Technicians in equipment rooms need a duplex patch cord that links the LC port of an optical transceiver to two SC ports on a patch panel. It carries one OM3 50/125 µm multimode fibre in each direction. The two SC ports are not always neighbours, while the two LC ports always are. Cords are swapped by hand, without tools, among live neighbours. A tug on the cord must neither unplug it nor part the fibre tips. The end faces must arrive clean, and the cord must not snag when it is drawn back through a bundle.

The maker assembles fibre-optic cords and has small turned and moulded parts made in-house. Its smallest reamer is larger than an LC ferrule, and its moulders stock neither PEI nor unfilled PBT.

| Item | Target or limit |
|---|---|
| Volume | 200,000 cords a year |
| Reach, tip to tip | at least 0.8 m |
| Each plug, with strain relief and tip cover | at most 65 mm long |
| LC end, IEC 61754-20 | bodies 4.42 to 4.52 mm square, 6.25 mm apart; ferrule 1.25 mm; mated tip 9.9 mm ahead of the catch face, pressed with 5 to 6 N |
| SC ends, IEC 61754-4 | body 8.79 to 8.99 by 7.19 to 7.39 mm; ferrule 2.5 mm; mated tip 7.0 mm ahead of the reference plane, pressed with 7.8 to 11.8 N |
| Pull on the cord at any plug | 50 N |
| Releasing the LC pair | one finger, at most 15 N |
| Bend where the cord leaves a plug | radius 30 mm or more |
| Loss per connection | at most 0.5 dB |
| Surroundings | indoors, 0 to 60 °C |

## Design

**What the two ends ask for**

The standards fix the outsides of the plugs, the ferrules and the tip positions. The work lies in three loads: a steady push on each fibre tip, a 50 N tug on the cord, and a finger on the LC release. The tug must never reach the tip. If the yarn were tied to the ferrule, 50 N would overcome a contact spring of at most 11.8 N and part the fibres. So the ferrule floats, and the cord's aramid yarn is anchored to the plug's housing.

**Two loose plugs, and one pair**

The SC ports may lie apart, so a clip across the SC plugs would have to come off first. They stay separate. The web is parted for about 3 cm behind their boots and can be torn further. The LC ports are always 6.25 mm apart, so those plugs share a clip.

Two bare LC latches would do without a trigger, but their free ends lie only 1.5 mm behind the housings, where a finger hardly reaches, and they would snag in a bundle. A trigger on the clip lies over both ends. It is rooted 19.3 mm behind the plug's nose and slopes forward, so a finger presses it from the cord's side and a bundle slides over it.

The cord is bought zipcord with two legs of 2.85 mm. It gives about 0.97 m from tip to tip.

**Pressing the tips together**

The ferrules are bought zirconia with a 0.127 mm bore. A 0.125 mm fibre can sit at most 1 µm off centre in it, against a 50 µm core. Each is pressed into a nickel-plated brass carrier: a hexagon in the SC plug, a square in the LC plug. The flats slide in a matching pocket and stop the fibre from twisting.

At rest the tip stands 0.5 mm ahead of its mated place; mating pushes it back. The springs are stainless wire, because a plastic spring would relax at 60 °C. With a shear modulus of 70 GPa:

- SC: 0.45 mm wire, 2.4 mm mean diameter and 8 coils give 3.2 N/mm. Compressed by 3.0 mm, that is 9.7 N.
- LC: 0.35 mm wire, 2.2 mm mean diameter and 8 coils give 1.54 N/mm. Compressed by 3.5 mm, that is 5.4 N.

Each carrier meets a stop after 1.0 mm, before the coils close.

**Taking 50 N past the ferrule**

In the SC plug, the yarn is crimped on a brass rear body turned from 4.7 mm square bar. A round collar would hold but could turn. The square's corners, turned to 5.6 mm across, catch in two side windows of the inner housing and key it as well. They bear on about 1.5 mm², so 50 N gives 33 MPa. The grip surrounds the housing's arms and leaves them too little room to spread off the collar.

The LC plug is too slim for the same body, so its rear cap is moulded round a brass anchor tube. A plastic tail would creep under the crimp. Two lugs and a keel hold the cap in the housing on about 1.84 mm², or 27 MPa.

Each jacket is squeezed on a spout, by about a quarter of its wall in the SC plug and 30 % in the LC plug. It can't creep out, and the buffered fibre inside isn't pinched.

**Letting go on purpose**

The SC grip slides 2.0 mm on the inner housing. A pull on the cord loads only the housing, so the adapter's catches stay behind its ridges. A pull on the grip brings ramps under the catches, lifts them, and then draws the housing out.

The LC latch is an arc of 16.7 mm radius that lies straight when pressed. At its 0.9 mm root the strain is then 0.9 / (2 × 16.7) = 2.7 %. Pressed right down on the rear cap, it turns 15.2° instead of 13.5°, and the strain is 3.0 %. Its catch face leans by 7°, so that the port's ledge pushes along the spring instead of lifting it: 50 N on 3.3 × 0.75 mm is 20 MPa of direct stress. The trigger tapers from 0.55 to 0.35 mm. Turned through 17.9° (0.31 rad) over 7.1 mm, its root strains by about 0.55 × 0.31 / 7.1 = 2.4 %, if it bends evenly. With a modulus of 2 GPa, for nylon that has taken up some moisture, I estimate 9 N at the trigger's tip; dry nylon is stiffer, and at about 3 GPa makes it 13.5 N.

**One resin for thin snaps**

PEI and unfilled PBT are out. Of the stocked grades, PC and PPSU don't fill the thin walls, and glass-filled PBT is too brittle for the snaps. Flame-retardant PA6 does both jobs, so housings, grips, rear caps and clip are moulded in it, and latch and trigger are kept thin for it. The price is a softer latch as the nylon takes up moisture.

**Making 400,000 of most pieces**

- **Mouldings** have windows that open toward the mould halves and 0.5° draft on the long cores. The housings' gates sit in recesses, clear of sliding faces. The LC housing needs a third slide for its floor window.
- **Brass pieces** are turned from shaped bar, so no flats are milled. The LC ferrule's seat, 1.235 mm, is too fine for our reamers: it is drilled flat and sized with a round broach.
- **Crimp parts** are aluminium 3003. The stepped SC sleeve is cold headed; the SC ring and LC sleeve are sawn from tube. All start wide enough to pass over yarn or jacket.
- **Boots** are TPE on tapered core pins. Slots in alternating pairs let them bend every way; a solid boot would move the sharp bend to its tip.
- **Dust caps** are polypropylene, with three ribs that grip the ferrule.

Zipcord, ferrules, PTFE guide tubing and shrink tubing are bought.

**Threading and closing the cord**

1. Cut the cord and part the legs. Thread boots, LC shrink tubes, SC rings and LC sleeves on the jackets. Strip the jackets' ends, then thread SC sleeves, rear bodies or caps, and springs on the buffered fibres.
2. Press the ferrules into their carriers and push on the guide tubes.
3. Strip the fibres, bond them, cure and cleave.
4. Snap on the housings, crimp yarn and jacket, shrink the LC tubes and push up the SC boots.
5. Polish and inspect.
6. Snap on the SC grips. Measure the loss, check the polarity, slide the clip over both LC rear caps until it clicks, and push up the LC boots.
7. Clean and inspect the tips again, since measuring touches them, and cap them.

**Check against the brief**

- **Volume:** to be tested in a pilot run; every process is a series process.
- **Reach:** met, about 0.97 m.
- **Plug length:** met, 58.8 mm for SC and 51.5 mm for LC, capped.
- **LC fit and force:** met at nominal size, 4.47 mm square, 6.25 mm pitch and 5.4 N. Moist PA6 swells by some 0.03 mm and a spring 8 % weak misses 5 N, so both need tolerances.
- **SC fit and force:** met at nominal size, 8.9 × 7.3 mm and 9.7 N.
- **50 N pull:** to be tested. The SC collar windows, at 33 MPa, are the highest of the worked stresses. The LC ears also meet the port's ledge on its edge, over at most 2 mm of width, and may be dented. Moist PA6 yields at about 40 MPa, and sooner at 60 °C, so the pull must be tested hot; if the windows give, the collar must grow. The latch's buckling under the tug has to be worked out.
- **LC release:** not yet met, by estimate. The trigger's tip takes 9 N, or 13.5 N dry, but the middle of the ribs, 4.2 mm from the root instead of 7.1 mm, takes about 15 N, or 23 N dry. The trigger must be made longer, with its ribs near the tip, and then be tested. Latch and trigger also need cycling at their strains.
- **Live neighbours:** finger room to be tried in a full panel.
- **Bend radius:** to be tested with a side pull on the boots.
- **Loss:** to be tested on every cord.
- **Temperature:** to be tested, above all the PA6 snaps at 60 °C.

Two more weak spots remain. The SC housing's nose is only 0.30 mm thick at its sides, between the standard's outside and the adapter's sleeve. The clip's two barbs hold on 0.7 mm² in all, so a jammed LC pair shouldn't be wrenched out by the clip. Before release, the barbs must be made taller and the nose proven in a moulding trial.

design.py (build123d, millimetres) builds the pieces and their assembly, and ends with product, the parts list, where each made piece names the folder of its shop programs. Its other words: bodies: what moves as one, the first standing still; joins: how the copies of a body hold; joints: a tree, each at 0 in the pose drawn; stops: copies that meet at the end of a range; followers: pushed along until they touch; springs: their two ends; cables: drawn only; order: each copy with the way it comes from, and how far; show: about six seconds of the product at work; limbs: a latch, tab or flap that bends as part of its piece; yearly: how many are made in a year; spec: the ratings, loads, sizes and flows of such a product; tools: tool points with their payload. Part 1 of 2:

FILE: design.py
"""Duplex OM3 patch cord: two SC plugs, a coiled zipcord, and two LC plugs in a clip.

Plug pieces lie along X, with x = 0 at the nose of their housing and the cord toward +X.
Round pieces are given as (x, diameter) corners.
"""
import math
from collections import namedtuple

from build123d import *


DRAFT = 0.5
SLOPE = math.tan(math.radians(DRAFT))
FROM_X = (Align.MIN, Align.CENTER, Align.CENTER)
DRILL_POINT = 118
FERRULE_MATED, FERRULE_TRAVEL, CAP_TRAVEL = 0.5, 1.0, 10
EDGE, SEAT_PLAY, SLIDE_PLAY = 0.15, 0.1, 0.2  # small chamfers, and play in hidden seats and guides
SNAP_PLAY = 0.1  # a snap goes so far past its catch before anything bottoms
HOLDER_BORE, HOLDER_FUNNEL_D, FERRULE_FUNNEL_D = 1.0, 1.25, 0.8  # the buffer is bonded in the bore, up to the ferrule
LEAD_IN = 0.6  # cones on flanges, tails and spouts
TUBE_D, TUBE_BORE = 1.72, 1.52  # the guide tubes of all four plugs
TUBE_GRIP, SHRINK_GRIP = 0.1, 0.06  # a guide tube's stretch on its tail, and the shrink tube's squeeze
CAP_RIBS, CAP_RIB_R, CAP_RIB_GRIP, CAP_RIB_LAP = 3, 0.25, 0.1, 1.8  # crush ribs that hold a dust cap

# Zipcord, 1 m
CORD_D, CORD_PITCH = 2.85, 2.9  # two round legs; web and aramid yarn are not drawn
JACKET_BORE, BUFFER_D, FIBRE_D, FERRULE_BORE = 1.9, 0.9, 0.125, 0.127

# Boots
BOOT_TIP_D, BOOT_TIP_BORE, BOOT_SLOT_W = 3.9, 2.9, 0.5
BOOT_WEB = 0.5  # the share of the diameter that stands between two slots

# SC ferrule and holder; mating face to IEC 61754-4
SC_FERRULE_D, SC_FERRULE_L, SC_PEDESTAL_D = 2.499, 10.5, 1.9
SC_CATCH, SC_REACH = 5.4, 7.0  # reference plane, and the mated tip before it
SC_TIP = SC_CATCH - SC_REACH - FERRULE_MATED
SC_HEX, SC_FLANGE = 3.7, (5.8, 9.8)
SC_SEAT_D, SC_SEAT_END = 2.48, SC_TIP + SC_FERRULE_L  # the ferrule is pressed home
SC_STEM_D, SC_TAIL, SC_TUBE_END = 1.85, (11.5, 13.5), 20.5
SC_SPRING = dict(wire=0.45, outer=2.85, active_coils=8, free_length=9.0, fitted_length=6.5)  # 9.7 N mated

# SC rear body and crimps
SC_BODY_FRONT = SC_FLANGE[1] + FERRULE_TRAVEL
SC_SPRING_SEAT = SC_FLANGE[1] + SC_SPRING["fitted_length"]
SC_BAR, SC_BODY_D, SC_CUP_BORE, SC_BODY_BORE = 4.7, 4.6, 3.0, 2.0  # the spring's cup has a wall of 0.8
SC_COLLAR_D, SC_COLLAR = 5.6, (14.4, 15.6, 16.2)  # lead-in, crest, catch
SC_KNURL_D, SC_KNURL = 4.0, (17.7, 22.2)  # knurled for the yarn
SC_SLEEVE_OPEN, SC_SLEEVE_SHOULDER = (5.1, 4.4), 22.6  # outside and bore before crimping: it passes over the yarn
SC_SPOUT_D, SC_SPOUT_BORE, SC_SPOUT = 2.4, 1.6, (23.8, 27.9)
SC_RING_OPEN, SC_RING_BORE, SC_RING = (4.0, 3.4), 3.0, (24.3, 27.3)  # crimped, it squeezes the jacket by a quarter

# SC inner housing
SC_INNER_H, SC_INNER_CORNER, SC_NOSE_W, SC_NECK_W, SC_INNER_W = 5.6, 0.5, 5.5, 5.2, 6.8
SC_NECK_END, SC_SHOULDER = 7.5, 8.3
SC_INNER_L = 17.5
SC_RIDGE_W, SC_RIDGE_H, SC_RIDGE_L = 6.75, 3.9, 1.0
SC_TAB_W, SC_TAB_H, SC_TAB = 7.7, 2.3, (SC_SHOULDER, 9.5, 10.0)  # lead-in, crest, catch
SC_RECESS_D, SC_RECESS_L, SC_THROAT_D = 4.9, 4.4, 3.0
SC_SLIT_W, SC_SLIT_FRONT, SC_COLLAR_WINDOW_H = 3.2, 8.0, 2.8  # long arms, which spread over the collar
SC_GATE, SC_GATE_RECESS, SC_GATE_RECESS_L = 5.25, 0.5, 1.0  # the gate's stub lies below the face that the grip slides on

# SC grip: stations are x, width, height, corner
SC_GRIP_W, SC_GRIP_H, SC_GRIP_L, SC_GRIP_TRAVEL = 8.9, 7.3, 25.0, 2.0
SC_FULL, SC_WAIST, SC_LEAD = (SC_GRIP_W, SC_GRIP_H, 0.35), (8.35, 7.05, 0.55), (8.2, 6.7, 0.35)
SC_GRIP_STATIONS = [(0, *SC_LEAD), (0.7, *SC_FULL), (13.3, *SC_FULL), (14.0, *SC_WAIST),
                    (21.3, *SC_WAIST), (22.6, *SC_FULL), (SC_GRIP_L, *SC_FULL)]
SC_RIB, SC_RIB_FIRST, SC_RIB_PITCH, SC_RIB_W, SC_RIBS = (8.75, SC_GRIP_H, 0.95), 15.3, 0.85, 0.5, 7
SC_KEY_W, SC_KEY_H, SC_KEY_NOSE_R, SC_KEY = 1.7, 0.85, 0.7, (5.3, 10.0)  # on the underside
SC_WINDOW_FRONT = SC_CATCH - SC_RIDGE_L - SC_GRIP_TRAVEL
SC_WINDOW_H, SC_WINDOW_END, SC_RAMP_H = 4.1, 8.1, 5.4
SC_CHANNEL_W, SC_RAMP = 6.7, (2.0, SC_CATCH - SC_GRIP_TRAVEL, SC_CATCH)  # the adapter's catches ride up, over and down

# SC boot and dust cap
SC_BOOT_D, SC_BOOT = 5.9, (17.9, 30.0, 52.5)  # front, start of the taper, tip
SC_BOOT_NECK = [(SC_BOOT[0], 5.7), (23, 5.7), (24.5, SC_BOOT_D)]  # once stretched it still clears the grip
SC_BOOT_BORE = [(SC_BOOT[0], 4.5), (SC_SLEEVE_SHOULDER, 4.42), (24, 4.05), (SC_SPOUT[1], 3.95), (SC_BOOT[1], 3.3),
                (SC_BOOT[2], BOOT_TIP_BORE)]  # it grips the crimp sleeve
SC_SIDE_SLOTS = (28.8, 33.3, 37.7, 41.8, 45.2, 48.2)
SC_TOP_SLOTS = (31.0, 35.5, 39.8, 43.5, 46.7, 49.7)
SC_CAP = dict(front=-6.3, head_d=6.0, head_l=2.2, edge=0.8, body_d=4.1,  # a wall that fills
              end=SC_RECESS_L, floor=1.2, tip=SC_TIP, ferrule_d=SC_FERRULE_D)

# LC ferrule and barrel; mating face to IEC 61754-20 and TIA-604-10
LC_FERRULE_D, LC_FERRULE_L, LC_PEDESTAL_D = 1.249, 6.4, 0.9
LC_CATCH, LC_REACH, LC_PITCH = 8.6, 9.9, 6.25  # the mated tip stands LC_REACH before the catch
LC_TIP = LC_CATCH - LC_REACH - FERRULE_MATED
LC_BARREL_FRONT, LC_BARREL_D = 3.15, 1.9
LC_BAR, LC_FLANGE_D, LC_FLANGE = 2.7, 3.5, (3.8, 5.2)  # a square flange with turned corners
LC_SEAT_D, LC_SEAT_END = 1.235, LC_TIP + LC_FERRULE_L  # the ferrule is pressed home
LC_STEM_D, LC_TAIL, LC_TUBE_END = 1.75, (6.3, 8.3), 12.8
LC_SPRING = dict(wire=0.35, outer=2.55, active_coils=8, free_length=8.5, fitted_length=5.5)  # 5.4 N mated

# LC housing and latch; heights of the latch are from the axis
LC_FRAME, LC_CORNER, LC_HOUSING_L, LC_NOSE_CHAMFER = 4.47, 0.4, 12.1, 0.2
LC_NOSE_BORE, LC_NOSE_DEPTH = 3.1, 3.0
LC_TOP = LC_FRAME / 2
LC_WINDOW_H, LC_WINDOW = 1.8, (8.2, 9.4)
LC_RELIEF_W, LC_FLOOR_WINDOW_W = 1.0, 2.4  # the floor is slit, so that the walls can spread over the lugs
LC_GATE, LC_GATE_RECESS, LC_GATE_RECESS_L = 3.9, 0.2, 1.6  # it keeps the gate's stub off a face that slides
LATCH_ROOT_W, LATCH_ROOT_TOP, LATCH_ROOT = 3.3, 3.4, (1.0, 3.1)
LATCH_ANGLE, LATCH_KNEE, LATCH_FLAT, LATCH_END = 13.5, 7.0, 12.5, 13.6  # an arc to the knee; the tail's top is level
ROOT_GAP = 0.25  # under latch and trigger, where they leave their roots
LATCH_SPRING_T = (0.9, 0.85, 0.75)  # at root, middle and knee, for an even strain
LATCH_BEAM_T, LATCH_HUMP_T, LATCH_BEAM_W = 1.0, 1.3, 2.3
LATCH_EAR_W, LATCH_EAR_T, LATCH_EAR_DROP, LATCH_CREST = 4.3, 0.8, 0.1, 7.8  # lower than the hump
CATCH_LEAN, PORT_LEDGE = 7, 3.5  # the catch leans on the edge of the port's ledge, so a tug runs along the spring
LATCH_TRAVEL = 15.2

# LC rear cap, anchor tube and crimp
LC_SPIGOT_FRONT = LC_FLANGE[1] + FERRULE_TRAVEL
LC_SOCKET_FLOOR, LC_CAP_SHOULDER = LC_SPIGOT_FRONT - SNAP_PLAY, LC_HOUSING_L + SNAP_PLAY
LC_SPRING_SEAT = LC_FLANGE[1] + LC_SPRING["fitted_length"]
LC_SPIGOT, LC_SPIGOT_CORNER, LC_SPIGOT_PLAY = 3.2, 0.4, 0.06
LC_CUP_BORE, LC_CAP_BORE = 2.72, 1.9
LC_LUG_H, LC_LUG = 1.7, (8.2, 9.1, LC_WINDOW[1])  # lead-in, crest, catch
LC_LUG_W = (3.8, 4.2)  # above and below, as the walls spread from the roof
LC_KEEL_W, LC_KEEL_H, LC_KEEL = 2.3, 0.6, (8.5, 10.7, 11.1)  # a third catch, in the floor: lead-in, crest, catch
LC_CAP_END, LC_LEDGE_W, LC_LEDGE_H = 20.0, 5.3, 0.9
ANCHOR_D, ANCHOR_BORE, ANCHOR = 2.8, 1.5, (14.0, 24.0)
ANCHOR_HEX, ANCHOR_HEX_L = 3.0, 1.2
ANCHOR_GROOVE_D, ANCHOR_GROOVE_W, ANCHOR_GROOVES = 2.4, 1.0, (16.0, 18.0)
LC_SPOUT_D, LC_SPOUT = 2.2, (ANCHOR[1], 27.5)  # the sleeve squeezes the jacket on it by 30 %
LC_SLEEVE_OPEN, LC_SLEEVE = (3.8, 3.2), (LC_CAP_END, LC_SPOUT[1])  # outside and bore before crimping
SHRINK_WALL, SHRINK = 0.25, (21.0, 29.0, 39.5)  # front, end of the neck, end

# LC clip, boot and dust cap
CLIP_W, CLIP_H, CLIP_CORNER, CLIP_FRONT, CLIP_PLAY = 12.1, 5.8, 0.6, 14.0, 0.1
CLIP_HOOK = 0.9  # under both edges of each plug; a leg of the cord passes between them
CLIP_BARB_H, CLIP_BARB_Z, CLIP_BARB = 0.35, (-1.7, -0.5), (16.0, 17.0, 17.4)  # lead-in, crest, catch
TRIGGER_W, TRIGGER_ANGLE, TRIGGER_ROOT, TRIGGER_HEEL = 8.8, 22, 19.3, 0.5
TRIGGER_T = (0.55, 0.35)  # at root and pad: thin and tapered, so that PA6 bears the bend
TRIGGER_PAD_X, TRIGGER_PAD_R = 12.7, 0.6  # pressed, the pad stays behind the mouth of a port 12.8 deep
TRIGGER_RIBS, TRIGGER_RIB_FIRST, TRIGGER_RIB_PITCH, TRIGGER_RIB_R = 5, 2.2, 1.0, 0.25
TRIGGER_TRAVEL = 17.9
LC_BOOT_D, LC_BOOT = 5.3, (LC_CAP_END, 31.0, 48.0)  # front, start of the taper, tip
LC_BOOT_BORE = [(LC_BOOT[0], 3.8), (28, 3.66), (30, 3.52), (SHRINK[2], 3.38), (41, 3.03),
                (LC_BOOT[2], BOOT_TIP_BORE)]  # it grips the shrink tube
LC_SIDE_SLOTS, LC_TOP_SLOTS = (37.8, 42.1), (39.1, 43.4)
LC_CAP = dict(front=-3.5, head_d=4.4, head_l=0.9, edge=0.3, body_d=3.0,
              end=LC_NOSE_DEPTH, floor=0.9, tip=LC_TIP, ferrule_d=LC_FERRULE_D)

SC_PAIR = Location((-34.8, -68.5, 4.25)) * Rotation(0, 0, 23.5) * Rotation(0, -3, 0)
SC_PLUGS = [SC_PAIR, SC_PAIR * Location((-2.5, 9, 0))]
SC_GRIP_DRAWN = [0, SC_GRIP_TRAVEL]
LC_PAIR = Location((72, -44.5, 3.6)) * Rotation(0, 0, 178) * Rotation(8, 0, 0)
LC_PLUGS = [LC_PAIR * Location((0, side * LC_PITCH / 2, 0)) for side in (-1, 1)]
SC_SPREAD, LC_SPREAD = 6.5, 5.0  # the web is parted next to the plugs
COIL = [  # the middle of the zipcord from the SC end: x, y, z, and its roll from lying flat
    (21, -39.5, 8.5, 5), (38, -25.5, 11.5, 45), (45.5, -11.5, 11.5, 80), (47, 2, 11, 90), (43.5, 15.5, 11, 85),
    (34, 29, 11.5, 80), (20, 38.5, 12.5, 85), (4, 44, 13, 90), (-13.5, 43.5, 14, 90), (-29.5, 36, 15.5, 90),
    (-41, 21.5, 17.5, 90), (-45, 3, 17.5, 90), (-42, -15, 16.5, 90), (-31, -30.5, 14, 90), (-12, -38.5, 9.5, 95),
    (7, -37, 6, 110), (26.5, -33.5, 4, 100), (40.5, -24, 3, 85), (48, -10, 3.5, 80), (48, 7.5, 4.5, 80),
    (38.5, 25.5, 5.5, 90), (23.5, 39.5, 7, 95), (5, 47.5, 8.5, 95), (-15, 47.5, 9.5, 100), (-32, 38.5, 10.5, 100),
    (-42, 22.5, 11.5, 100), (-43.5, 3.5, 11.5, 100), (-37.5, -14, 10, 90), (-24.5, -27, 8, 80), (-8, -33, 6, 65),
    (12, -33.5, 3.5, 85), (28.5, -27.5, 3, 80), (40.5, -12, 3, 70), (41, 11, 3, 75), (25.5, 32, 3, 85),
    (7.5, 44, 3, 90), (-10.5, 50, 3, 90), (-27, 50.5, 3, 95), (-41, 45, 3.5, 100), (-51, 34.5, 4, 100),
    (-55.5, 20, 4.5, 100), (-52.5, 2.5, 4.5, 110), (-39, -14.5, 3, 145), (-15.5, -30, 2, 175), (10.5, -41.5, 2.5, 195),
]


def half_section(*corners, mode=Mode.ADD):
    """Half the section of a round piece."""
    Polygon(*[(x, d / 2) for x, d in corners], align=None, mode=mode)


def both_sides(*corners, mode=Mode.ADD):
    """An outline from (x, width) corners, symmetric about X."""
    Polygon(*[(x, w / 2) for x, w in corners], *[(x, -w / 2) for x, w in corners[::-1]], align=None, mode=mode)


def crowned(w, h, corner):
    """A section with chamfered corners; top and bottom fall away from the parting by the draft."""
    top = h / 2 - (w / 2 - corner) * SLOPE
    side = [(w / 2 - corner, top), (w / 2, top - corner), (w / 2, corner - top), (w / 2 - corner, -top)]
    Polygon((0, h / 2), *side, (0, -h / 2), *[(-y, -z) for y, z in side], align=None)


def cross_window(span, h):
    """A window through both side walls."""
    with Locations((span[0], 0, 0)):
        Box(span[1] - span[0], 2 * SC_GRIP_W, h, align=FROM_X, mode=Mode.SUBTRACT)


def cone_length(d, bore):
    """Depth of a drill's point between two diameters."""
    return (d - bore) / 2 / math.tan(math.radians(DRILL_POINT / 2))


def crimped(open_size, bore):
    """Outside diameter of a sleeve that is closed to this bore."""
    return math.sqrt(open_size[0] ** 2 - open_size[1] ** 2 + bore ** 2)


def tail(span, tube_bore):
    """The corners of a tail that takes a guide tube."""
    return (span[0], tube_bore + TUBE_GRIP), (span[1] - LEAD_IN, tube_bore + TUBE_GRIP), (span[1], tube_bore - TUBE_GRIP)


def spout(span, d):
    """The corners of a spout that goes into the jacket."""
    return (span[0], d), (span[1] - LEAD_IN, d), (span[1], JACKET_BORE)


def fibre_way(front, seat_d, seat_end, tail_end):
    """The corners of a holder's bore: the ferrule's seat and its floor, the buffer's bore, and a funnel."""
    return ((front, 0), (front, seat_d + EDGE), (front + EDGE / 2, seat_d), (seat_end, seat_d), (seat_end, HOLDER_BORE),
            (tail_end - (HOLDER_FUNNEL_D - HOLDER_BORE) / 2, HOLDER_BORE), (tail_end, HOLDER_FUNNEL_D), (tail_end, 0))


def corner_chamfer(front, across):
    """The cone that leads a hexagon into its pocket."""
    return (front, across - EDGE), (front + LEAD_IN, across - EDGE + 2 * LEAD_IN)


def hexagon_flange(span, across, rotation=0):
    front, back = span
    with BuildPart() as flange:
        with BuildSketch(Plane.YZ.offset(front)):
            RegularPolygon(across / 2, 6, major_radius=False, rotation=rotation)
        extrude(amount=back - front)
        with BuildSketch():
            half_section(*corner_chamfer(front, across), (front, 2 * across))
        revolve(axis=Axis.X, mode=Mode.SUBTRACT)
    return flange.part


def tube(span, d, bore):
    with BuildPart() as piece:
        with BuildSketch(Plane.YZ.offset(span[0])):
            Circle(d / 2)
            Circle(bore / 2, mode=Mode.SUBTRACT)
        extrude(amount=span[1] - span[0])
    return piece.part


def ferrule(tip, d, length, pedestal_d):
    """Zirconia ferrule; the polished dome of its tip is drawn flat."""
    with BuildPart() as piece:
        with BuildSketch():
            half_section((tip, FERRULE_BORE), (tip, pedestal_d), (tip + d - pedestal_d, d), (tip + length - EDGE, d),
                         (tip + length, d - EDGE), (tip + length, FERRULE_FUNNEL_D), (tip + length - FERRULE_FUNNEL_D, FERRULE_BORE))
        revolve(axis=Axis.X)
    return piece.part


def coil_spring(wire, outer, fitted_length, **_):
    with BuildPart() as spring:
        with BuildSketch():
            Circle(outer / 2)
            Circle(outer / 2 - wire, mode=Mode.SUBTRACT)
        extrude(amount=fitted_length)
    return spring.part


def dust_cap(front, head_d, head_l, edge, body_d, end, floor, tip, ferrule_d):
    """A flanged cap. Its ribs grip the ferrule, and the air gets out between them."""
    neck, bore = front + head_l, round(ferrule_d + SEAT_PLAY, 2)
    mouth_d = body_d - 2 * SLOPE * (end - neck)
    with BuildPart() as rib:
        with BuildSketch():
            Circle(CAP_RIB_R)
        extrude(amount=tip + CAP_RIB_LAP - front - floor)
        chamfer(rib.edges().sort_by(Axis.Z)[-1], EDGE)
    with BuildPart() as cap:
        with BuildSketch() as section:
            half_section((front, 0), (front, head_d), (neck, head_d), (neck, body_d), (end, mouth_d),
                         (end, bore + 2 * EDGE), (end - 2 * EDGE, bore), (front + floor, bore), (front + floor, 0))
            fillet(section.vertices().group_by(Axis.X)[0].sort_by(Axis.Y)[-1], edge)
        revolve(axis=Axis.X)
        with Locations(Plane.YZ.offset(front + floor)), PolarLocations((ferrule_d - CAP_RIB_GRIP) / 2 + CAP_RIB_R, CAP_RIBS):
            add(rib.part)
    return cap.part


def boot(d, stations, bore, top_slots, side_slots, neck=None):
    """A tapered sleeve, with pairs of slots that alternate so that it bends every way."""
    front, taper, tip = stations
    with BuildPart() as sleeve:
        with BuildSketch():
            half_section(*(neck or [(front, d)]), (taper, d), (tip, BOOT_TIP_D), *bore[::-1])
        revolve(axis=Axis.X)
        for plane, slots in ((Plane.XZ, top_slots), (Plane.XY, side_slots)):
            with BuildSketch(plane):
                for x in slots:
                    web = BOOT_WEB * min(d, d + (BOOT_TIP_D - d) * (x - taper) / (tip - taper))
                    with Locations(*[(x, side * (web + d) / 2) for side in (-1, 1)]):
                        Rectangle(BOOT_SLOT_W, d)
            extrude(amount=d, both=True, mode=Mode.SUBTRACT)
    return sleeve.part


# SC plug

def make_sc_ferrule():
    return ferrule(SC_TIP, SC_FERRULE_D, SC_FERRULE_L, SC_PEDESTAL_D)


def make_sc_holder():
    front, back = SC_FLANGE
    with BuildPart() as holder:
        add(hexagon_flange(SC_FLANGE, SC_HEX, 30))
        with BuildSketch():  # stem for the spring, tail for the guide tube
            half_section((back, 0), (back, SC_STEM_D), (SC_TAIL[0], SC_STEM_D), *tail(SC_TAIL, TUBE_BORE), (SC_TAIL[1], 0))
        revolve(axis=Axis.X)
        with BuildSketch():
            half_section(*fibre_way(front, SC_SEAT_D, SC_SEAT_END, SC_TAIL[1]))
        revolve(axis=Axis.X, mode=Mode.SUBTRACT)
    return holder.part


def make_sc_guide_tube():
    return tube((SC_TAIL[0], SC_TUBE_END), TUBE_D, TUBE_BORE)


def make_sc_spring():
    return coil_spring(**SC_SPRING)


def make_sc_rear_body():
    """From square bar: the collar's corners catch in the housing's windows and key it, so the cord can't twist the fibre."""
    lead, crest, catch = SC_COLLAR
    shoulder, end = SC_KNURL
    with BuildPart() as body:
        with BuildSketch():
            half_section((SC_BODY_FRONT + EDGE, SC_CUP_BORE), (SC_BODY_FRONT, SC_CUP_BORE + 2 * EDGE), (SC_BODY_FRONT, SC_BODY_D),
                         (lead, SC_BODY_D), (crest, SC_COLLAR_D), (catch, SC_COLLAR_D), (catch, SC_BODY_D), (shoulder, SC_BODY_D),
                         (shoulder, SC_KNURL_D), (end - EDGE, SC_KNURL_D), (end, SC_KNURL_D - 2 * EDGE),
                         (end, SC_BODY_BORE), (SC_SPRING_SEAT, SC_BODY_BORE), (SC_SPRING_SEAT, SC_CUP_BORE))
        revolve(axis=Axis.X)
        with BuildSketch(Plane.YZ):
            Rectangle(SC_BAR, SC_BAR, rotation=45)
        extrude(amount=end, mode=Mode.INTERSECT)
    return body.part


def sc_sleeve_corners(bore):
    front, bend = SC_KNURL
    d = crimped(SC_SLEEVE_OPEN, bore)
    return [(bend + cone_length(SC_KNURL_D, SC_SPOUT_BORE), SC_SPOUT_BORE), (bend, bore), (front, bore), (front, d),
            (SC_SLEEVE_SHOULDER, d), *spout(SC_SPOUT, SC_SPOUT_D), (SC_SPOUT[1], SC_SPOUT_BORE)]


def make_sc_crimp_sleeve(bore=SC_KNURL_D):
    """The wide end is crimped until the yarn is bedded in the knurl; the spout goes under the jacket."""
    with BuildPart() as sleeve:
        with BuildSketch():
            half_section(*sc_sleeve_corners(bore))
        revolve(axis=Axis.X)
    return sleeve.part


def make_sc_crimp_ring(bore=SC_RING_BORE):
    return tube(SC_RING, crimped(SC_RING_OPEN, bore), bore)

def sc_inner_room():
    """Recess for the adapter's sleeve, hexagon pocket, the bore that takes the rear body, and the slit between the arms."""
    floor = SC_BODY_FRONT - SNAP_PLAY
    with BuildPart() as room:
        with BuildSketch():
            half_section((0, 0), (0, SC_RECESS_D), (SC_RECESS_L, SC_RECESS_D - 2 * SLOPE * SC_RECESS_L),
                         (SC_RECESS_L, SC_THROAT_D), (SC_FLANGE[0], SC_THROAT_D), (SC_FLANGE[0], 0))
        revolve(axis=Axis.X)
        with BuildSketch(Plane.YZ.offset(SC_FLANGE[0])):
            RegularPolygon((SC_HEX + SLIDE_PLAY) / 2, 6, major_radius=False, rotation=30)
        extrude(amount=floor - SC_FLANGE[0], taper=-DRAFT)
        with BuildSketch():  # the pocket's corners follow the holder's chamfer, and leave a wall at the gate's groove
            half_section(*corner_chamfer(SC_FLANGE[0], SC_HEX + SLIDE_PLAY), (SC_FLANGE[0], 2 * SC_HEX))
        revolve(axis=Axis.X, mode=Mode.SUBTRACT)
        with BuildSketch(Plane.YZ.offset(floor)):
            Circle((SC_BODY_D + SEAT_PLAY) / 2)
        extrude(amount=SC_INNER_L - floor, taper=-DRAFT)
        with BuildSketch() as slit:
            both_sides((SC_SLIT_FRONT, SC_SLIT_W - 2 * SLOPE * (SC_INNER_L - SC_SLIT_FRONT)), (SC_INNER_L, SC_SLIT_W))
            fillet(slit.vertices().group_by(Axis.X)[0], 0.4 * SC_SLIT_W)
        extrude(amount=SC_GRIP_H / 2, both=True)
    return room.part


def make_sc_inner_housing():
    lead, crest, catch = SC_TAB
    with BuildPart() as housing:
        with BuildSketch(Plane.YZ):  # nose
            crowned(SC_NOSE_W, SC_INNER_H, SC_INNER_CORNER)
        extrude(amount=SC_CATCH)
        for x, w in ((SC_CATCH, SC_NECK_W), (SC_NECK_END, SC_NECK_W), (SC_SHOULDER, SC_INNER_W), (SC_INNER_L, SC_INNER_W)):
            with BuildSketch(Plane.YZ.offset(x)):
                crowned(w, SC_INNER_H, SC_INNER_CORNER)
        loft(ruled=True)
        with Locations((SC_CATCH - SC_RIDGE_L, 0, 0)):  # ridges for the adapter's catches
            Box(SC_RIDGE_L, SC_RIDGE_W, SC_RIDGE_H, align=FROM_X)
        with BuildSketch():  # tabs that hold the grip
            both_sides((lead, SC_INNER_W), (crest, SC_TAB_W), (catch, SC_TAB_W))
        extrude(amount=SC_TAB_H / 2, both=True)
        add(sc_inner_room(), mode=Mode.SUBTRACT)
        cross_window((SC_COLLAR[0], SC_COLLAR[2]), SC_COLLAR_WINDOW_H)
        with Locations((SC_GATE, 0, -SC_INNER_H / 2)):  # groove for the gate, under the thick wall behind the recess
            Box(SC_GATE_RECESS_L, SC_INNER_W, 2 * SC_GATE_RECESS, mode=Mode.SUBTRACT)
    return housing.part


def sc_grip_room():
    """A throat that guides the inner housing's nose, and the wider bore behind it."""
    with BuildPart() as room:
        for start, end, w in ((SC_RAMP[2], 0, SC_NOSE_W), (SC_RAMP[2], SC_GRIP_L, SC_INNER_W)):
            with BuildSketch(Plane.YZ.offset(start)) as section:
                Rectangle(w + SLIDE_PLAY, SC_INNER_H + SLIDE_PLAY)
                chamfer(section.vertices(), SC_INNER_CORNER)
            extrude(amount=end - start, taper=-DRAFT)
    return room.part


def make_sc_grip():
    up, over, down = SC_RAMP
    with BuildPart() as grip:
        for x, *section in SC_GRIP_STATIONS:
            with BuildSketch(Plane.YZ.offset(x)):
                crowned(*section)
        loft(ruled=True)
        with BuildSketch(*[Plane.YZ.offset(SC_RIB_FIRST + k * SC_RIB_PITCH) for k in range(SC_RIBS)]):
            crowned(*SC_RIB)
        extrude(amount=SC_RIB_W)
        with BuildSketch(Plane.XY.offset(-SC_GRIP_H / 2 - SC_KEY_H)) as key:
            both_sides((SC_KEY[0], SC_KEY_W), (SC_KEY[1], SC_KEY_W))
            fillet(key.vertices().group_by(Axis.X)[0], SC_KEY_NOSE_R)
        extrude(amount=1.5 * SC_KEY_H)
        with BuildSketch():  # ramps that spread the adapter's catches, going in and coming out
            both_sides((0, 2 * SC_GRIP_W), (down, 2 * SC_GRIP_W))
            both_sides((0, SC_CHANNEL_W), (up, SC_GRIP_W), (up, 2 * SC_GRIP_W), (over, 2 * SC_GRIP_W),
                       (over, SC_GRIP_W), (down, SC_CHANNEL_W), mode=Mode.SUBTRACT)
        extrude(amount=SC_RAMP_H / 2, both=True, mode=Mode.SUBTRACT)
        with BuildSketch():  # channel between the ramps
            both_sides((0, 2 * SC_GRIP_W), (SC_WINDOW_FRONT, 2 * SC_GRIP_W))
            both_sides((0, SC_CHANNEL_W), (SC_WINDOW_FRONT, SC_CHANNEL_W), mode=Mode.SUBTRACT)
        extrude(amount=SC_WINDOW_H / 2, both=True, mode=Mode.SUBTRACT)
        cross_window((SC_WINDOW_FRONT, down), SC_WINDOW_H)
        cross_window((down, SC_WINDOW_END), SC_RAMP_H)
        cross_window((SC_WINDOW_END, SC_TAB[2]), SC_TAB_H + SLIDE_PLAY)
        add(sc_grip_room(), mode=Mode.SUBTRACT)
    return grip.part


def make_sc_boot():
    return boot(SC_BOOT_D, SC_BOOT, SC_BOOT_BORE, SC_TOP_SLOTS, SC_SIDE_SLOTS, SC_BOOT_NECK)


def make_sc_dust_cap():
    return dust_cap(**SC_CAP)


# LC plug

def make_lc_ferrule():
    return ferrule(LC_TIP, LC_FERRULE_D, LC_FERRULE_L, LC_PEDESTAL_D)


def lc_flange_corners():
    front, back = LC_FLANGE
    return (front, LC_BARREL_D), (front, LC_BAR - EDGE), (front + LEAD_IN, LC_FLANGE_D), (back, LC_FLANGE_D)


def make_lc_barrel():
    """From square bar: the flange's corners key it in the housing, and stop on the rear cap round the spring's cup."""
    with BuildPart() as barrel:
        with BuildSketch():  # nose, flange, stem for the spring, tail for the guide tube
            half_section((LC_BARREL_FRONT, 0), (LC_BARREL_FRONT, LC_BARREL_D), *lc_flange_corners(), (LC_FLANGE[1], LC_STEM_D),
                         (LC_TAIL[0], LC_STEM_D), *tail(LC_TAIL, TUBE_BORE), (LC_TAIL[1], 0))
        revolve(axis=Axis.X)
        with BuildSketch(Plane.YZ):
            Rectangle(LC_BAR, LC_BAR)
        extrude(amount=LC_TAIL[1], mode=Mode.INTERSECT)
        with BuildSketch():
            half_section(*fibre_way(LC_BARREL_FRONT, LC_SEAT_D, LC_SEAT_END, LC_TAIL[1]))
        revolve(axis=Axis.X, mode=Mode.SUBTRACT)
    return barrel.part


def make_lc_guide_tube():
    return tube((LC_TAIL[0], LC_TUBE_END), TUBE_D, TUBE_BORE)


def make_lc_spring():
    return coil_spring(**LC_SPRING)


def on_latch(x, above=0):
    """A point so far above the underside of the latch, which lies straight when it is pressed."""
    angle, run = math.radians(LATCH_ANGLE), min(x, LATCH_KNEE) - LATCH_ROOT[1]
    radius = (LATCH_KNEE - LATCH_ROOT[1]) / math.sin(angle)
    rise = radius - math.sqrt(radius**2 - run**2) + max(x - LATCH_KNEE, 0) * math.tan(angle)
    return x, LC_TOP + ROOT_GAP + rise + above


def on_catch(above):
    """A point on the leaning face of the ears."""
    z = on_latch(LC_CATCH, above)[1]
    return LC_CATCH - (z - PORT_LEDGE) * math.tan(math.radians(CATCH_LEAN)), z


def lc_housing_room():
    """Nose bore, square pocket, and the slit socket for the rear cap."""
    with BuildPart() as room:
        with BuildSketch():
            half_section((0, 0), (0, LC_NOSE_BORE), (LC_NOSE_DEPTH, LC_NOSE_BORE), (LC_NOSE_DEPTH, LC_BARREL_D + SLIDE_PLAY),
                         (LC_FLANGE[0], LC_BARREL_D + SLIDE_PLAY), (LC_FLANGE[0], 0))
        revolve(axis=Axis.X)
        with BuildSketch(Plane.YZ.offset(LC_FLANGE[0])):
            RectangleRounded(LC_BAR + SLIDE_PLAY, LC_BAR + SLIDE_PLAY, LC_CORNER)
        extrude(amount=LC_SOCKET_FLOOR - LC_FLANGE[0])
        with BuildSketch(Plane.YZ.offset(LC_SOCKET_FLOOR)):
            RectangleRounded(LC_SPIGOT + LC_SPIGOT_PLAY, LC_SPIGOT + LC_SPIGOT_PLAY, LC_SPIGOT_CORNER)
        extrude(amount=LC_HOUSING_L - LC_SOCKET_FLOOR, taper=-DRAFT)
        with BuildSketch(Plane.YZ.offset(LC_KEEL[2])):
            Rectangle(LC_RELIEF_W, LC_TOP + 1, align=(Align.CENTER, Align.MAX))
        extrude(amount=LC_HOUSING_L - LC_KEEL[2], taper=-DRAFT)
    return room.part


def lc_floor_window(depth=LC_FRAME):
    """The opening in which the rear cap's keel catches."""
    with BuildPart() as window:
        with BuildSketch() as outline:
            both_sides((LC_SOCKET_FLOOR, LC_FLOOR_WINDOW_W), (LC_KEEL[2], LC_FLOOR_WINDOW_W))
            fillet(outline.vertices().group_by(Axis.X)[0], 0.4 * LC_FLOOR_WINDOW_W)
        extrude(amount=-depth)
    return window.part


def make_lc_housing():
    front, root = LATCH_ROOT
    stations = (root, (root + LATCH_KNEE) / 2, LATCH_KNEE)
    under, over = [on_latch(x) for x in stations], [on_latch(x, t) for x, t in zip(stations, LATCH_SPRING_T)]
    level = on_latch(LATCH_FLAT, LATCH_BEAM_T)
    with BuildPart() as housing:
        with BuildSketch(Plane.YZ):
            RectangleRounded(LC_FRAME, LC_FRAME, LC_CORNER)
        extrude(amount=LC_HOUSING_L)
        chamfer(housing.edges().group_by(Axis.X)[0], LC_NOSE_CHAMFER)
        with BuildSketch(Plane.XZ) as spring:  # root and spring of the latch
            with BuildLine():
                ThreePointArc(*under)
                Line(under[-1], over[-1])
                ThreePointArc(*over)
                Polyline(over[0], (front, LATCH_ROOT_TOP), (front, LC_TOP), (root, LC_TOP))
                SagittaArc((root, LC_TOP), under[0], ROOT_GAP / 2)
            make_face()
            fillet(spring.vertices().group_by(Axis.X)[0].sort_by(Axis.Y)[-1], LC_CORNER)
        extrude(amount=LATCH_ROOT_W / 2, both=True)
        with BuildSketch(Plane.XZ):  # ears; pressed, they lie lower than the root
            Polygon(under[-1], on_catch(-LATCH_EAR_DROP), on_catch(LATCH_EAR_T), on_latch(LATCH_CREST, LATCH_EAR_T), over[-1], align=None)
        extrude(amount=LATCH_EAR_W / 2, both=True)
        with BuildSketch(Plane.XZ):  # stiff beam that the trigger presses; it runs between the port's ledges
            Polygon(under[-1], on_latch(LATCH_END), (LATCH_END - EDGE, level[1]), level, on_latch(LC_CATCH, LATCH_BEAM_T),
                    on_catch(LATCH_HUMP_T), on_latch(LATCH_CREST, LATCH_HUMP_T), over[-1], align=None)
        extrude(amount=LATCH_BEAM_W / 2, both=True)
        add([lc_housing_room(), lc_floor_window()], mode=Mode.SUBTRACT)
        cross_window(LC_WINDOW, LC_WINDOW_H)
        with Locations((LC_GATE, -LC_TOP, -LC_TOP)):  # recess for the gate, in one half of the underside
            Box(LC_GATE_RECESS_L, LC_FRAME, 2 * LC_GATE_RECESS, mode=Mode.SUBTRACT)
    return housing.part


def make_lc_anchor_tube():
    """Hexagon and grooves key it in the rear cap; behind the cap it is knurled for the yarn."""
    front, shoulder = ANCHOR
    with BuildPart() as anchor:
        with BuildSketch(Plane.YZ.offset(front)):
            RegularPolygon(ANCHOR_HEX / 2, 6, major_radius=False)
            Circle(ANCHOR_BORE / 2, mode=Mode.SUBTRACT)
        extrude(amount=ANCHOR_HEX_L)
        with BuildSketch():
            half_section((front, ANCHOR_BORE), (front, ANCHOR_D), (shoulder - EDGE, ANCHOR_D), (shoulder, ANCHOR_D - 2 * EDGE),
                         *spout(LC_SPOUT, LC_SPOUT_D), (LC_SPOUT[1], ANCHOR_BORE))
            for x in ANCHOR_GROOVES:
                half_section((x, ANCHOR_GROOVE_D), (x, ANCHOR_D), (x + ANCHOR_GROOVE_W, ANCHOR_D),
                             (x + ANCHOR_GROOVE_W, ANCHOR_GROOVE_D), mode=Mode.SUBTRACT)
        revolve(axis=Axis.X)
    return anchor.part


def lc_rear_cap_room():
    """The spring's cup, and the way through for guide tube and fibre."""
    with BuildPart() as room:
        with BuildSketch():
            half_section((LC_SPIGOT_FRONT, 0), (LC_SPIGOT_FRONT, LC_CUP_BORE),
                         (LC_SPRING_SEAT, LC_CUP_BORE - 2 * SLOPE * LC_SPRING["fitted_length"]),
                         (LC_SPRING_SEAT, LC_CAP_BORE), (ANCHOR[0], LC_CAP_BORE - 2 * SLOPE * (ANCHOR[0] - LC_SPRING_SEAT)),
                         (ANCHOR[0], ANCHOR_BORE), (LC_CAP_END, ANCHOR_BORE), (LC_CAP_END, 0))
        revolve(axis=Axis.X)
    return room.part


def make_lc_rear_cap():
    notch = (CLIP_BARB[0] - SNAP_PLAY, CLIP_BARB[2] + SNAP_PLAY)
    with BuildPart() as cap:
        with BuildSketch(Plane.YZ.offset(LC_CAP_SHOULDER)):
            RectangleRounded(LC_FRAME, LC_FRAME, LC_CORNER)
        extrude(amount=LC_CAP_END - LC_CAP_SHOULDER)
        chamfer(cap.edges().group_by(Axis.X)[-1], LC_NOSE_CHAMFER)
        with BuildSketch(Plane.YZ.offset(LC_SPIGOT_FRONT)):
            RectangleRounded(LC_SPIGOT, LC_SPIGOT, LC_SPIGOT_CORNER)
        extrude(amount=LC_CAP_SHOULDER - LC_SPIGOT_FRONT)
        for z, w in zip((LC_LUG_H / 2, -LC_LUG_H / 2), LC_LUG_W):  # lugs for the housing's windows
            with BuildSketch(Plane.XY.offset(z)):
                both_sides(*zip(LC_LUG, (LC_SPIGOT, w, w)))
        loft(ruled=True)
        with BuildSketch(Plane.XY.offset(-LC_SPIGOT / 2)):  # keel
            both_sides(*zip(LC_KEEL, (LC_RELIEF_W - SLIDE_PLAY, LC_KEEL_W, LC_KEEL_W)))
        extrude(amount=-LC_KEEL_H)
        with BuildSketch(Plane.XY.offset(-LC_TOP)):  # ledges, against which the clip is pushed
            both_sides((LC_CAP_SHOULDER, LC_LEDGE_W), (CLIP_FRONT, LC_LEDGE_W))
        extrude(amount=LC_LEDGE_H)
        with BuildSketch(Plane.XY.offset(CLIP_BARB_Z[0] - CLIP_PLAY)):  # a notch in each side, for the clip's barb
            both_sides(*[(x, CLIP_W) for x in notch])
            both_sides(*[(x, LC_FRAME - 2 * CLIP_BARB_H) for x in notch], mode=Mode.SUBTRACT)
        extrude(amount=CLIP_BARB_Z[1] - CLIP_BARB_Z[0] + 2 * CLIP_PLAY, mode=Mode.SUBTRACT)
        add([lc_rear_cap_room(), make_lc_anchor_tube()], mode=Mode.SUBTRACT)
    return cap.part


def make_lc_crimp_sleeve(bore=ANCHOR_D):
    """Crimped, it beds the yarn in the anchor tube's knurl and squeezes the jacket on its spout."""
    return tube(LC_SLEEVE, crimped(LC_SLEEVE_OPEN, bore), bore)


def make_lc_shrink_tube():
    front, neck, end = SHRINK
    sleeve_d = crimped(LC_SLEEVE_OPEN, ANCHOR_D)
    bore = [(front, sleeve_d), (LC_SLEEVE[1], sleeve_d), (neck, CORD_D), (end, CORD_D)]
    with BuildPart() as shrunk:
        with BuildSketch():
            half_section(*[(x, d - SHRINK_GRIP) for x, d in bore], *[(x, d + 2 * SHRINK_WALL) for x, d in bore[::-1]])
        revolve(axis=Axis.X)
    return shrunk.part


def clip_room():
    """Two pockets with slit floors, which slide over the rear caps; each outer wall has a barb."""
    lead, crest, catch = CLIP_BARB
    pocket = LC_FRAME + CLIP_PLAY
    walls, barbs = LC_PITCH + pocket, LC_PITCH + pocket - 2 * CLIP_BARB_H
    with BuildPart() as room:
        with BuildSketch(Plane.YZ.offset(CLIP_FRONT)):
            with GridLocations(LC_PITCH, 0, 2, 1):
                RectangleRounded(pocket, pocket, LC_CORNER)
                Rectangle(pocket - 2 * CLIP_HOOK, CLIP_H, align=(Align.CENTER, Align.MAX))
        extrude(amount=LC_CAP_END - CLIP_FRONT)
        with BuildSketch(Plane.XY.offset(CLIP_BARB_Z[0])):
            both_sides((lead, CLIP_W), (catch, CLIP_W))
            both_sides((lead, walls), (crest, barbs), (catch, barbs), mode=Mode.SUBTRACT)
        extrude(amount=CLIP_BARB_Z[1] - CLIP_BARB_Z[0], mode=Mode.SUBTRACT)
    return room.part


def on_trigger(along, above=0):
    """A point so far along the trigger from its root, and so far above its underside."""
    angle = math.radians(TRIGGER_ANGLE)
    return (TRIGGER_ROOT - along * math.cos(angle) + above * math.sin(angle),
            CLIP_H / 2 + ROOT_GAP + along * math.sin(angle) + above * math.cos(angle))

def make_lc_clip():
    root_t, tip_t = TRIGGER_T
    length = (TRIGGER_ROOT - TRIGGER_PAD_X) / math.cos(math.radians(TRIGGER_ANGLE))
    heel = on_trigger(-TRIGGER_HEEL, root_t)
    ribs = [TRIGGER_RIB_FIRST + k * TRIGGER_RIB_PITCH for k in range(TRIGGER_RIBS)]
    with BuildPart() as clip:
        with BuildSketch(Plane.YZ.offset(CLIP_FRONT)) as section:
            side_h = CLIP_H - CLIP_W * SLOPE
            both_sides((-CLIP_W / 2, side_h), (0, CLIP_H), (CLIP_W / 2, side_h))
            fillet([v for v in section.vertices() if abs(v.X) > LC_TOP], CLIP_CORNER)
        extrude(amount=LC_CAP_END - CLIP_FRONT)
        with BuildSketch(Plane.XZ) as trigger:
            Polygon((TRIGGER_ROOT, LC_TOP), (heel[0], LC_TOP), heel, on_trigger(length, tip_t), on_trigger(length),
                    on_trigger(0), align=None)
            fillet(trigger.vertices().sort_by_distance(heel)[0], CLIP_CORNER)
            fillet(trigger.vertices().sort_by_distance(on_trigger(0))[0], ROOT_GAP)
        extrude(amount=TRIGGER_W / 2, both=True, taper=DRAFT)
        with BuildSketch(Plane.XZ):  # the pad that lies over both latches, and the thumb ribs
            with Locations(on_trigger(length, tip_t / 2)):
                Circle(TRIGGER_PAD_R)
            with Locations(*[on_trigger(along, root_t + (tip_t - root_t) * along / length) for along in ribs]):
                Circle(TRIGGER_RIB_R)
        extrude(amount=TRIGGER_W / 2, both=True, taper=DRAFT)
        add(clip_room(), mode=Mode.SUBTRACT)
    return clip.part


def make_lc_boot():
    return boot(LC_BOOT_D, LC_BOOT, LC_BOOT_BORE, LC_TOP_SLOTS, LC_SIDE_SLOTS)


def make_lc_dust_cap():
    return dust_cap(**LC_CAP)


# Cord

def at(plug, x, y=0, z=0):
    return (plug * Location((x, y, z))).position


def way(plug, x, y=0, z=0):
    return at(plug, x, y, z) - at(plug, 0)


def cord_end(span, spout_d, crimp_d, end):
    """The end of one leg's jacket, squeezed between a spout and its crimp."""
    with BuildPart() as jacket:
        with BuildSketch():
            half_section((end, JACKET_BORE), (end, CORD_D), (span[1] + LEAD_IN, CORD_D), (span[1], crimp_d), (span[0], crimp_d),
                         *spout(span, spout_d))
        revolve(axis=Axis.X)
    return jacket.part


def make_sc_cord_end():
    return cord_end(SC_SPOUT, SC_SPOUT_D, SC_RING_BORE, SC_BOOT[1])


def make_lc_cord_end():
    return cord_end(LC_SPOUT, LC_SPOUT_D, ANCHOR_D, LC_BOOT[1])


def cord_leg(k):
    """Points and headings of one leg of the zipcord, from its SC plug to its LC plug."""
    sc, lc = SC_PLUGS[k], LC_PLUGS[k]
    middle = [at(SC_PAIR, SC_BOOT[2], SC_GRIP_W / 2), *[Vector(row[:3]) for row in COIL], at(LC_PAIR, LC_BOOT[2])]
    spreads = [SC_SPREAD, *[CORD_PITCH] * (len(COIL) - 2), LC_SPREAD]
    leg = [(at(sc, x), way(sc, 1)) for x in SC_BOOT[1:]]
    for before, here, after, row, spread in zip(middle, middle[1:], middle[2:], COIL, spreads):
        heading = (after - here).normalized() + (here - before).normalized()
        across = heading.cross(Vector(0, 0, 1)).normalized().rotate(Axis((0, 0, 0), heading), -row[3])
        leg.append((here + across * spread * (0.5 - k), heading.normalized()))
    return leg + [(at(lc, x), way(lc, -1)) for x in LC_BOOT[:0:-1]]


if __name__ == "__main__":
    def pair(plugs, piece, seat=Location()):
        return [plug * seat * piece for plug in plugs]

    along_x = Rotation(0, 90, 0)
    grip = make_sc_grip()
    assembly = Compound(children=[
        *pair(SC_PLUGS, make_sc_cord_end()),  # SC cord end
        *pair(LC_PLUGS, make_lc_cord_end()),  # LC cord end
        *pair(SC_PLUGS, make_sc_ferrule()),  # SC ferrule
        *pair(SC_PLUGS, make_sc_holder()),  # SC holder
        *pair(SC_PLUGS, make_sc_guide_tube()),  # SC guide tube
        *pair(SC_PLUGS, make_sc_spring(), Location((SC_FLANGE[1], 0, 0)) * along_x),  # SC spring
        *pair(SC_PLUGS, make_sc_rear_body()),  # SC rear body
        *pair(SC_PLUGS, make_sc_crimp_sleeve()),  # SC crimp sleeve
        *pair(SC_PLUGS, make_sc_crimp_ring()),  # SC crimp ring
        *pair(SC_PLUGS, make_sc_inner_housing()),  # SC inner housing
        *[plug * Location((drawn, 0, 0)) * grip for plug, drawn in zip(SC_PLUGS, SC_GRIP_DRAWN)],  # SC grip
        *pair(SC_PLUGS, make_sc_boot()),  # SC boot
        *pair(SC_PLUGS, make_sc_dust_cap()),  # SC dust cap
        *pair(LC_PLUGS, make_lc_ferrule()),  # LC ferrule
        *pair(LC_PLUGS, make_lc_barrel()),  # LC barrel
        *pair(LC_PLUGS, make_lc_guide_tube()),  # LC guide tube
        *pair(LC_PLUGS, make_lc_spring(), Location((LC_FLANGE[1], 0, 0)) * along_x),  # LC spring
        *pair(LC_PLUGS, make_lc_housing()),  # LC housing
        *pair(LC_PLUGS, make_lc_rear_cap()),  # LC rear cap
        *pair(LC_PLUGS, make_lc_anchor_tube()),  # LC anchor tube
        *pair(LC_PLUGS, make_lc_crimp_sleeve()),  # LC crimp sleeve
        *pair(LC_PLUGS, make_lc_shrink_tube()),  # LC shrink tube
        *pair(LC_PLUGS, make_lc_boot()),  # LC boot
        *pair(LC_PLUGS, make_lc_dust_cap()),  # LC dust cap
        LC_PAIR * make_lc_clip(),  # LC clip-1
    ])


# What the pieces are, and how they work together

Plug = namedtuple("Plug", "kind n place carrier housing rear flange seat fibre_end jacket_end")
SC = [Plug("SC", n, place, f"SC holder-{n}", f"SC inner housing-{n}", f"SC rear body-{n}", SC_FLANGE[1], SC_SPRING_SEAT,
           (SC_TIP, SC_SEAT_END), SC_BOOT[1]) for n, place in enumerate(SC_PLUGS, 1)]
LC = [Plug("LC", n, place, f"LC barrel-{n}", f"LC housing-{n}", f"LC rear cap-{n}", LC_FLANGE[1], LC_SPRING_SEAT,
           (LC_TIP, LC_SEAT_END), LC_BOOT[1]) for n, place in enumerate(LC_PLUGS, 1)]
PLUGS = SC + LC
LATCH_PIVOT = on_latch((LATCH_ROOT[1] + LATCH_KNEE) / 2, LATCH_SPRING_T[1] / 2)
AQUA, TAN = "#6cc3c1 plastic", "#c9b59a plastic"
# The four cord ends and the two long cables are one zipcord
ZIPCORD = {"bought": "OM3 50/125 duplex zipcord cable 2.85 x 5.8", "material": "PVC", "finish": AQUA}
TUBING = {"bought": f"PTFE tubing {TUBE_D} x {TUBE_BORE}", "material": "PTFE", "finish": "white plastic"}
RESIN = "PA6 V0"


def made(name, material, finish, **more):
    return {name: {"folder": name.lower().replace(" ", "_"), "material": material, "finish": finish, **more}}


def copy(p, piece):
    return f"{p.kind} {piece}-{p.n}"


def body(p, name):
    return f"{p.kind} {name} {p.n}"


def joins(p, *rows):
    return [[copy(p, a), copy(p, b), how] for a, b, how in rows]


def slide(p, name, on, x, sense, span, **more):
    return {"name": body(p, name), "type": "slide", "on": on, "moves": body(p, name),
            "at": at(p.place, x), "axis": way(p.place, sense), "range": span, **more}


def fibre(p):
    """The bare fibre, bonded in the ferrule, and the buffered length that leads into the jacket."""
    back = way(p.place, 1)
    tip, root = ([body(p, "ferrule"), at(p.place, x), back] for x in p.fibre_end)
    return [{"d": FIBRE_D, "finish": "clear", "through": [tip, root]},
            {"d": BUFFER_D, "finish": "white plastic", "through": [root, ["cord", at(p.place, p.jacket_end), back]]}]


def from_nose(p, *names, travel=32):
    """Steps that thread pieces or groups onto the cord, one after the other."""
    return [{"put": [f"@{body(p, name[1:])}" if name[0] == "@" else copy(p, name)], "from": way(p.place, -1), "travel": travel}
            for name in names]


def from_cord(p, *names, travel=32):
    """Steps that push pieces up from the cord's side; crimps, tubes and boots have been waiting on the cord."""
    return [{"put": [copy(p, name)], "from": way(p.place, 1), "travel": travel} for name in names]


def ferrule_unit(p):
    return {"group": body(p, "ferrule unit"), "steps": [
        {"put": [p.carrier]}, *from_nose(p, "ferrule", travel=5), *from_cord(p, "guide tube", travel=5)]}


def all_four(name, value):
    return {body(p, name): value for p in PLUGS}


product = {
    "name": "OM3 duplex patch cord, LC to SC",
    "yearly": 200000,
    "pieces": {
        "SC cord end": ZIPCORD,
        "LC cord end": ZIPCORD,
        "SC ferrule": {"bought": "zirconia ferrule 2.499 x 10.5, bore 0.127", "material": "ceramic", "finish": "white ceramic", "grams": 0.3},
        "LC ferrule": {"bought": "zirconia ferrule 1.249 x 6.4, bore 0.127", "material": "ceramic", "finish": "white ceramic", "grams": 0.05},
        "SC guide tube": TUBING,
        "LC guide tube": TUBING,
        "LC shrink tube": {"bought": "thin-wall polyolefin heat-shrink tubing 4.8 / 2.4", "material": "polyolefin", "finish": "white plastic"},
        **made("SC holder", "brass C360", "nickel"),
        **made("SC spring", "stainless steel 304", "stainless steel"),
        **made("SC rear body", "brass C360", "nickel"),
        **made("SC crimp sleeve", "aluminium 3003-H14", "aluminium", set=True),
        **made("SC crimp ring", "aluminium 3003-H14", "aluminium", set=True),
        **made("SC inner housing", RESIN, "#ece5d2 plastic"),
        **made("SC grip", RESIN, "#cfc8b6 plastic"),
        **made("SC boot", "TPE", "#d6c5b0 plastic"),
        **made("SC dust cap", "PP", "#e4dfdc plastic"),
        **made("LC barrel", "brass C360", "nickel"),
        **made("LC spring", "stainless steel 304", "stainless steel"),
        **made("LC housing", RESIN, TAN),
        **made("LC rear cap", RESIN, TAN),
        **made("LC anchor tube", "brass C360", "nickel"),
        **made("LC crimp sleeve", "aluminium 3003-H14", "aluminium", set=True),
        **made("LC clip", RESIN, TAN),
        **made("LC boot", "TPE", "#efede6 plastic"),
        **made("LC dust cap", "PP", "#f1efeb plastic"),
    },
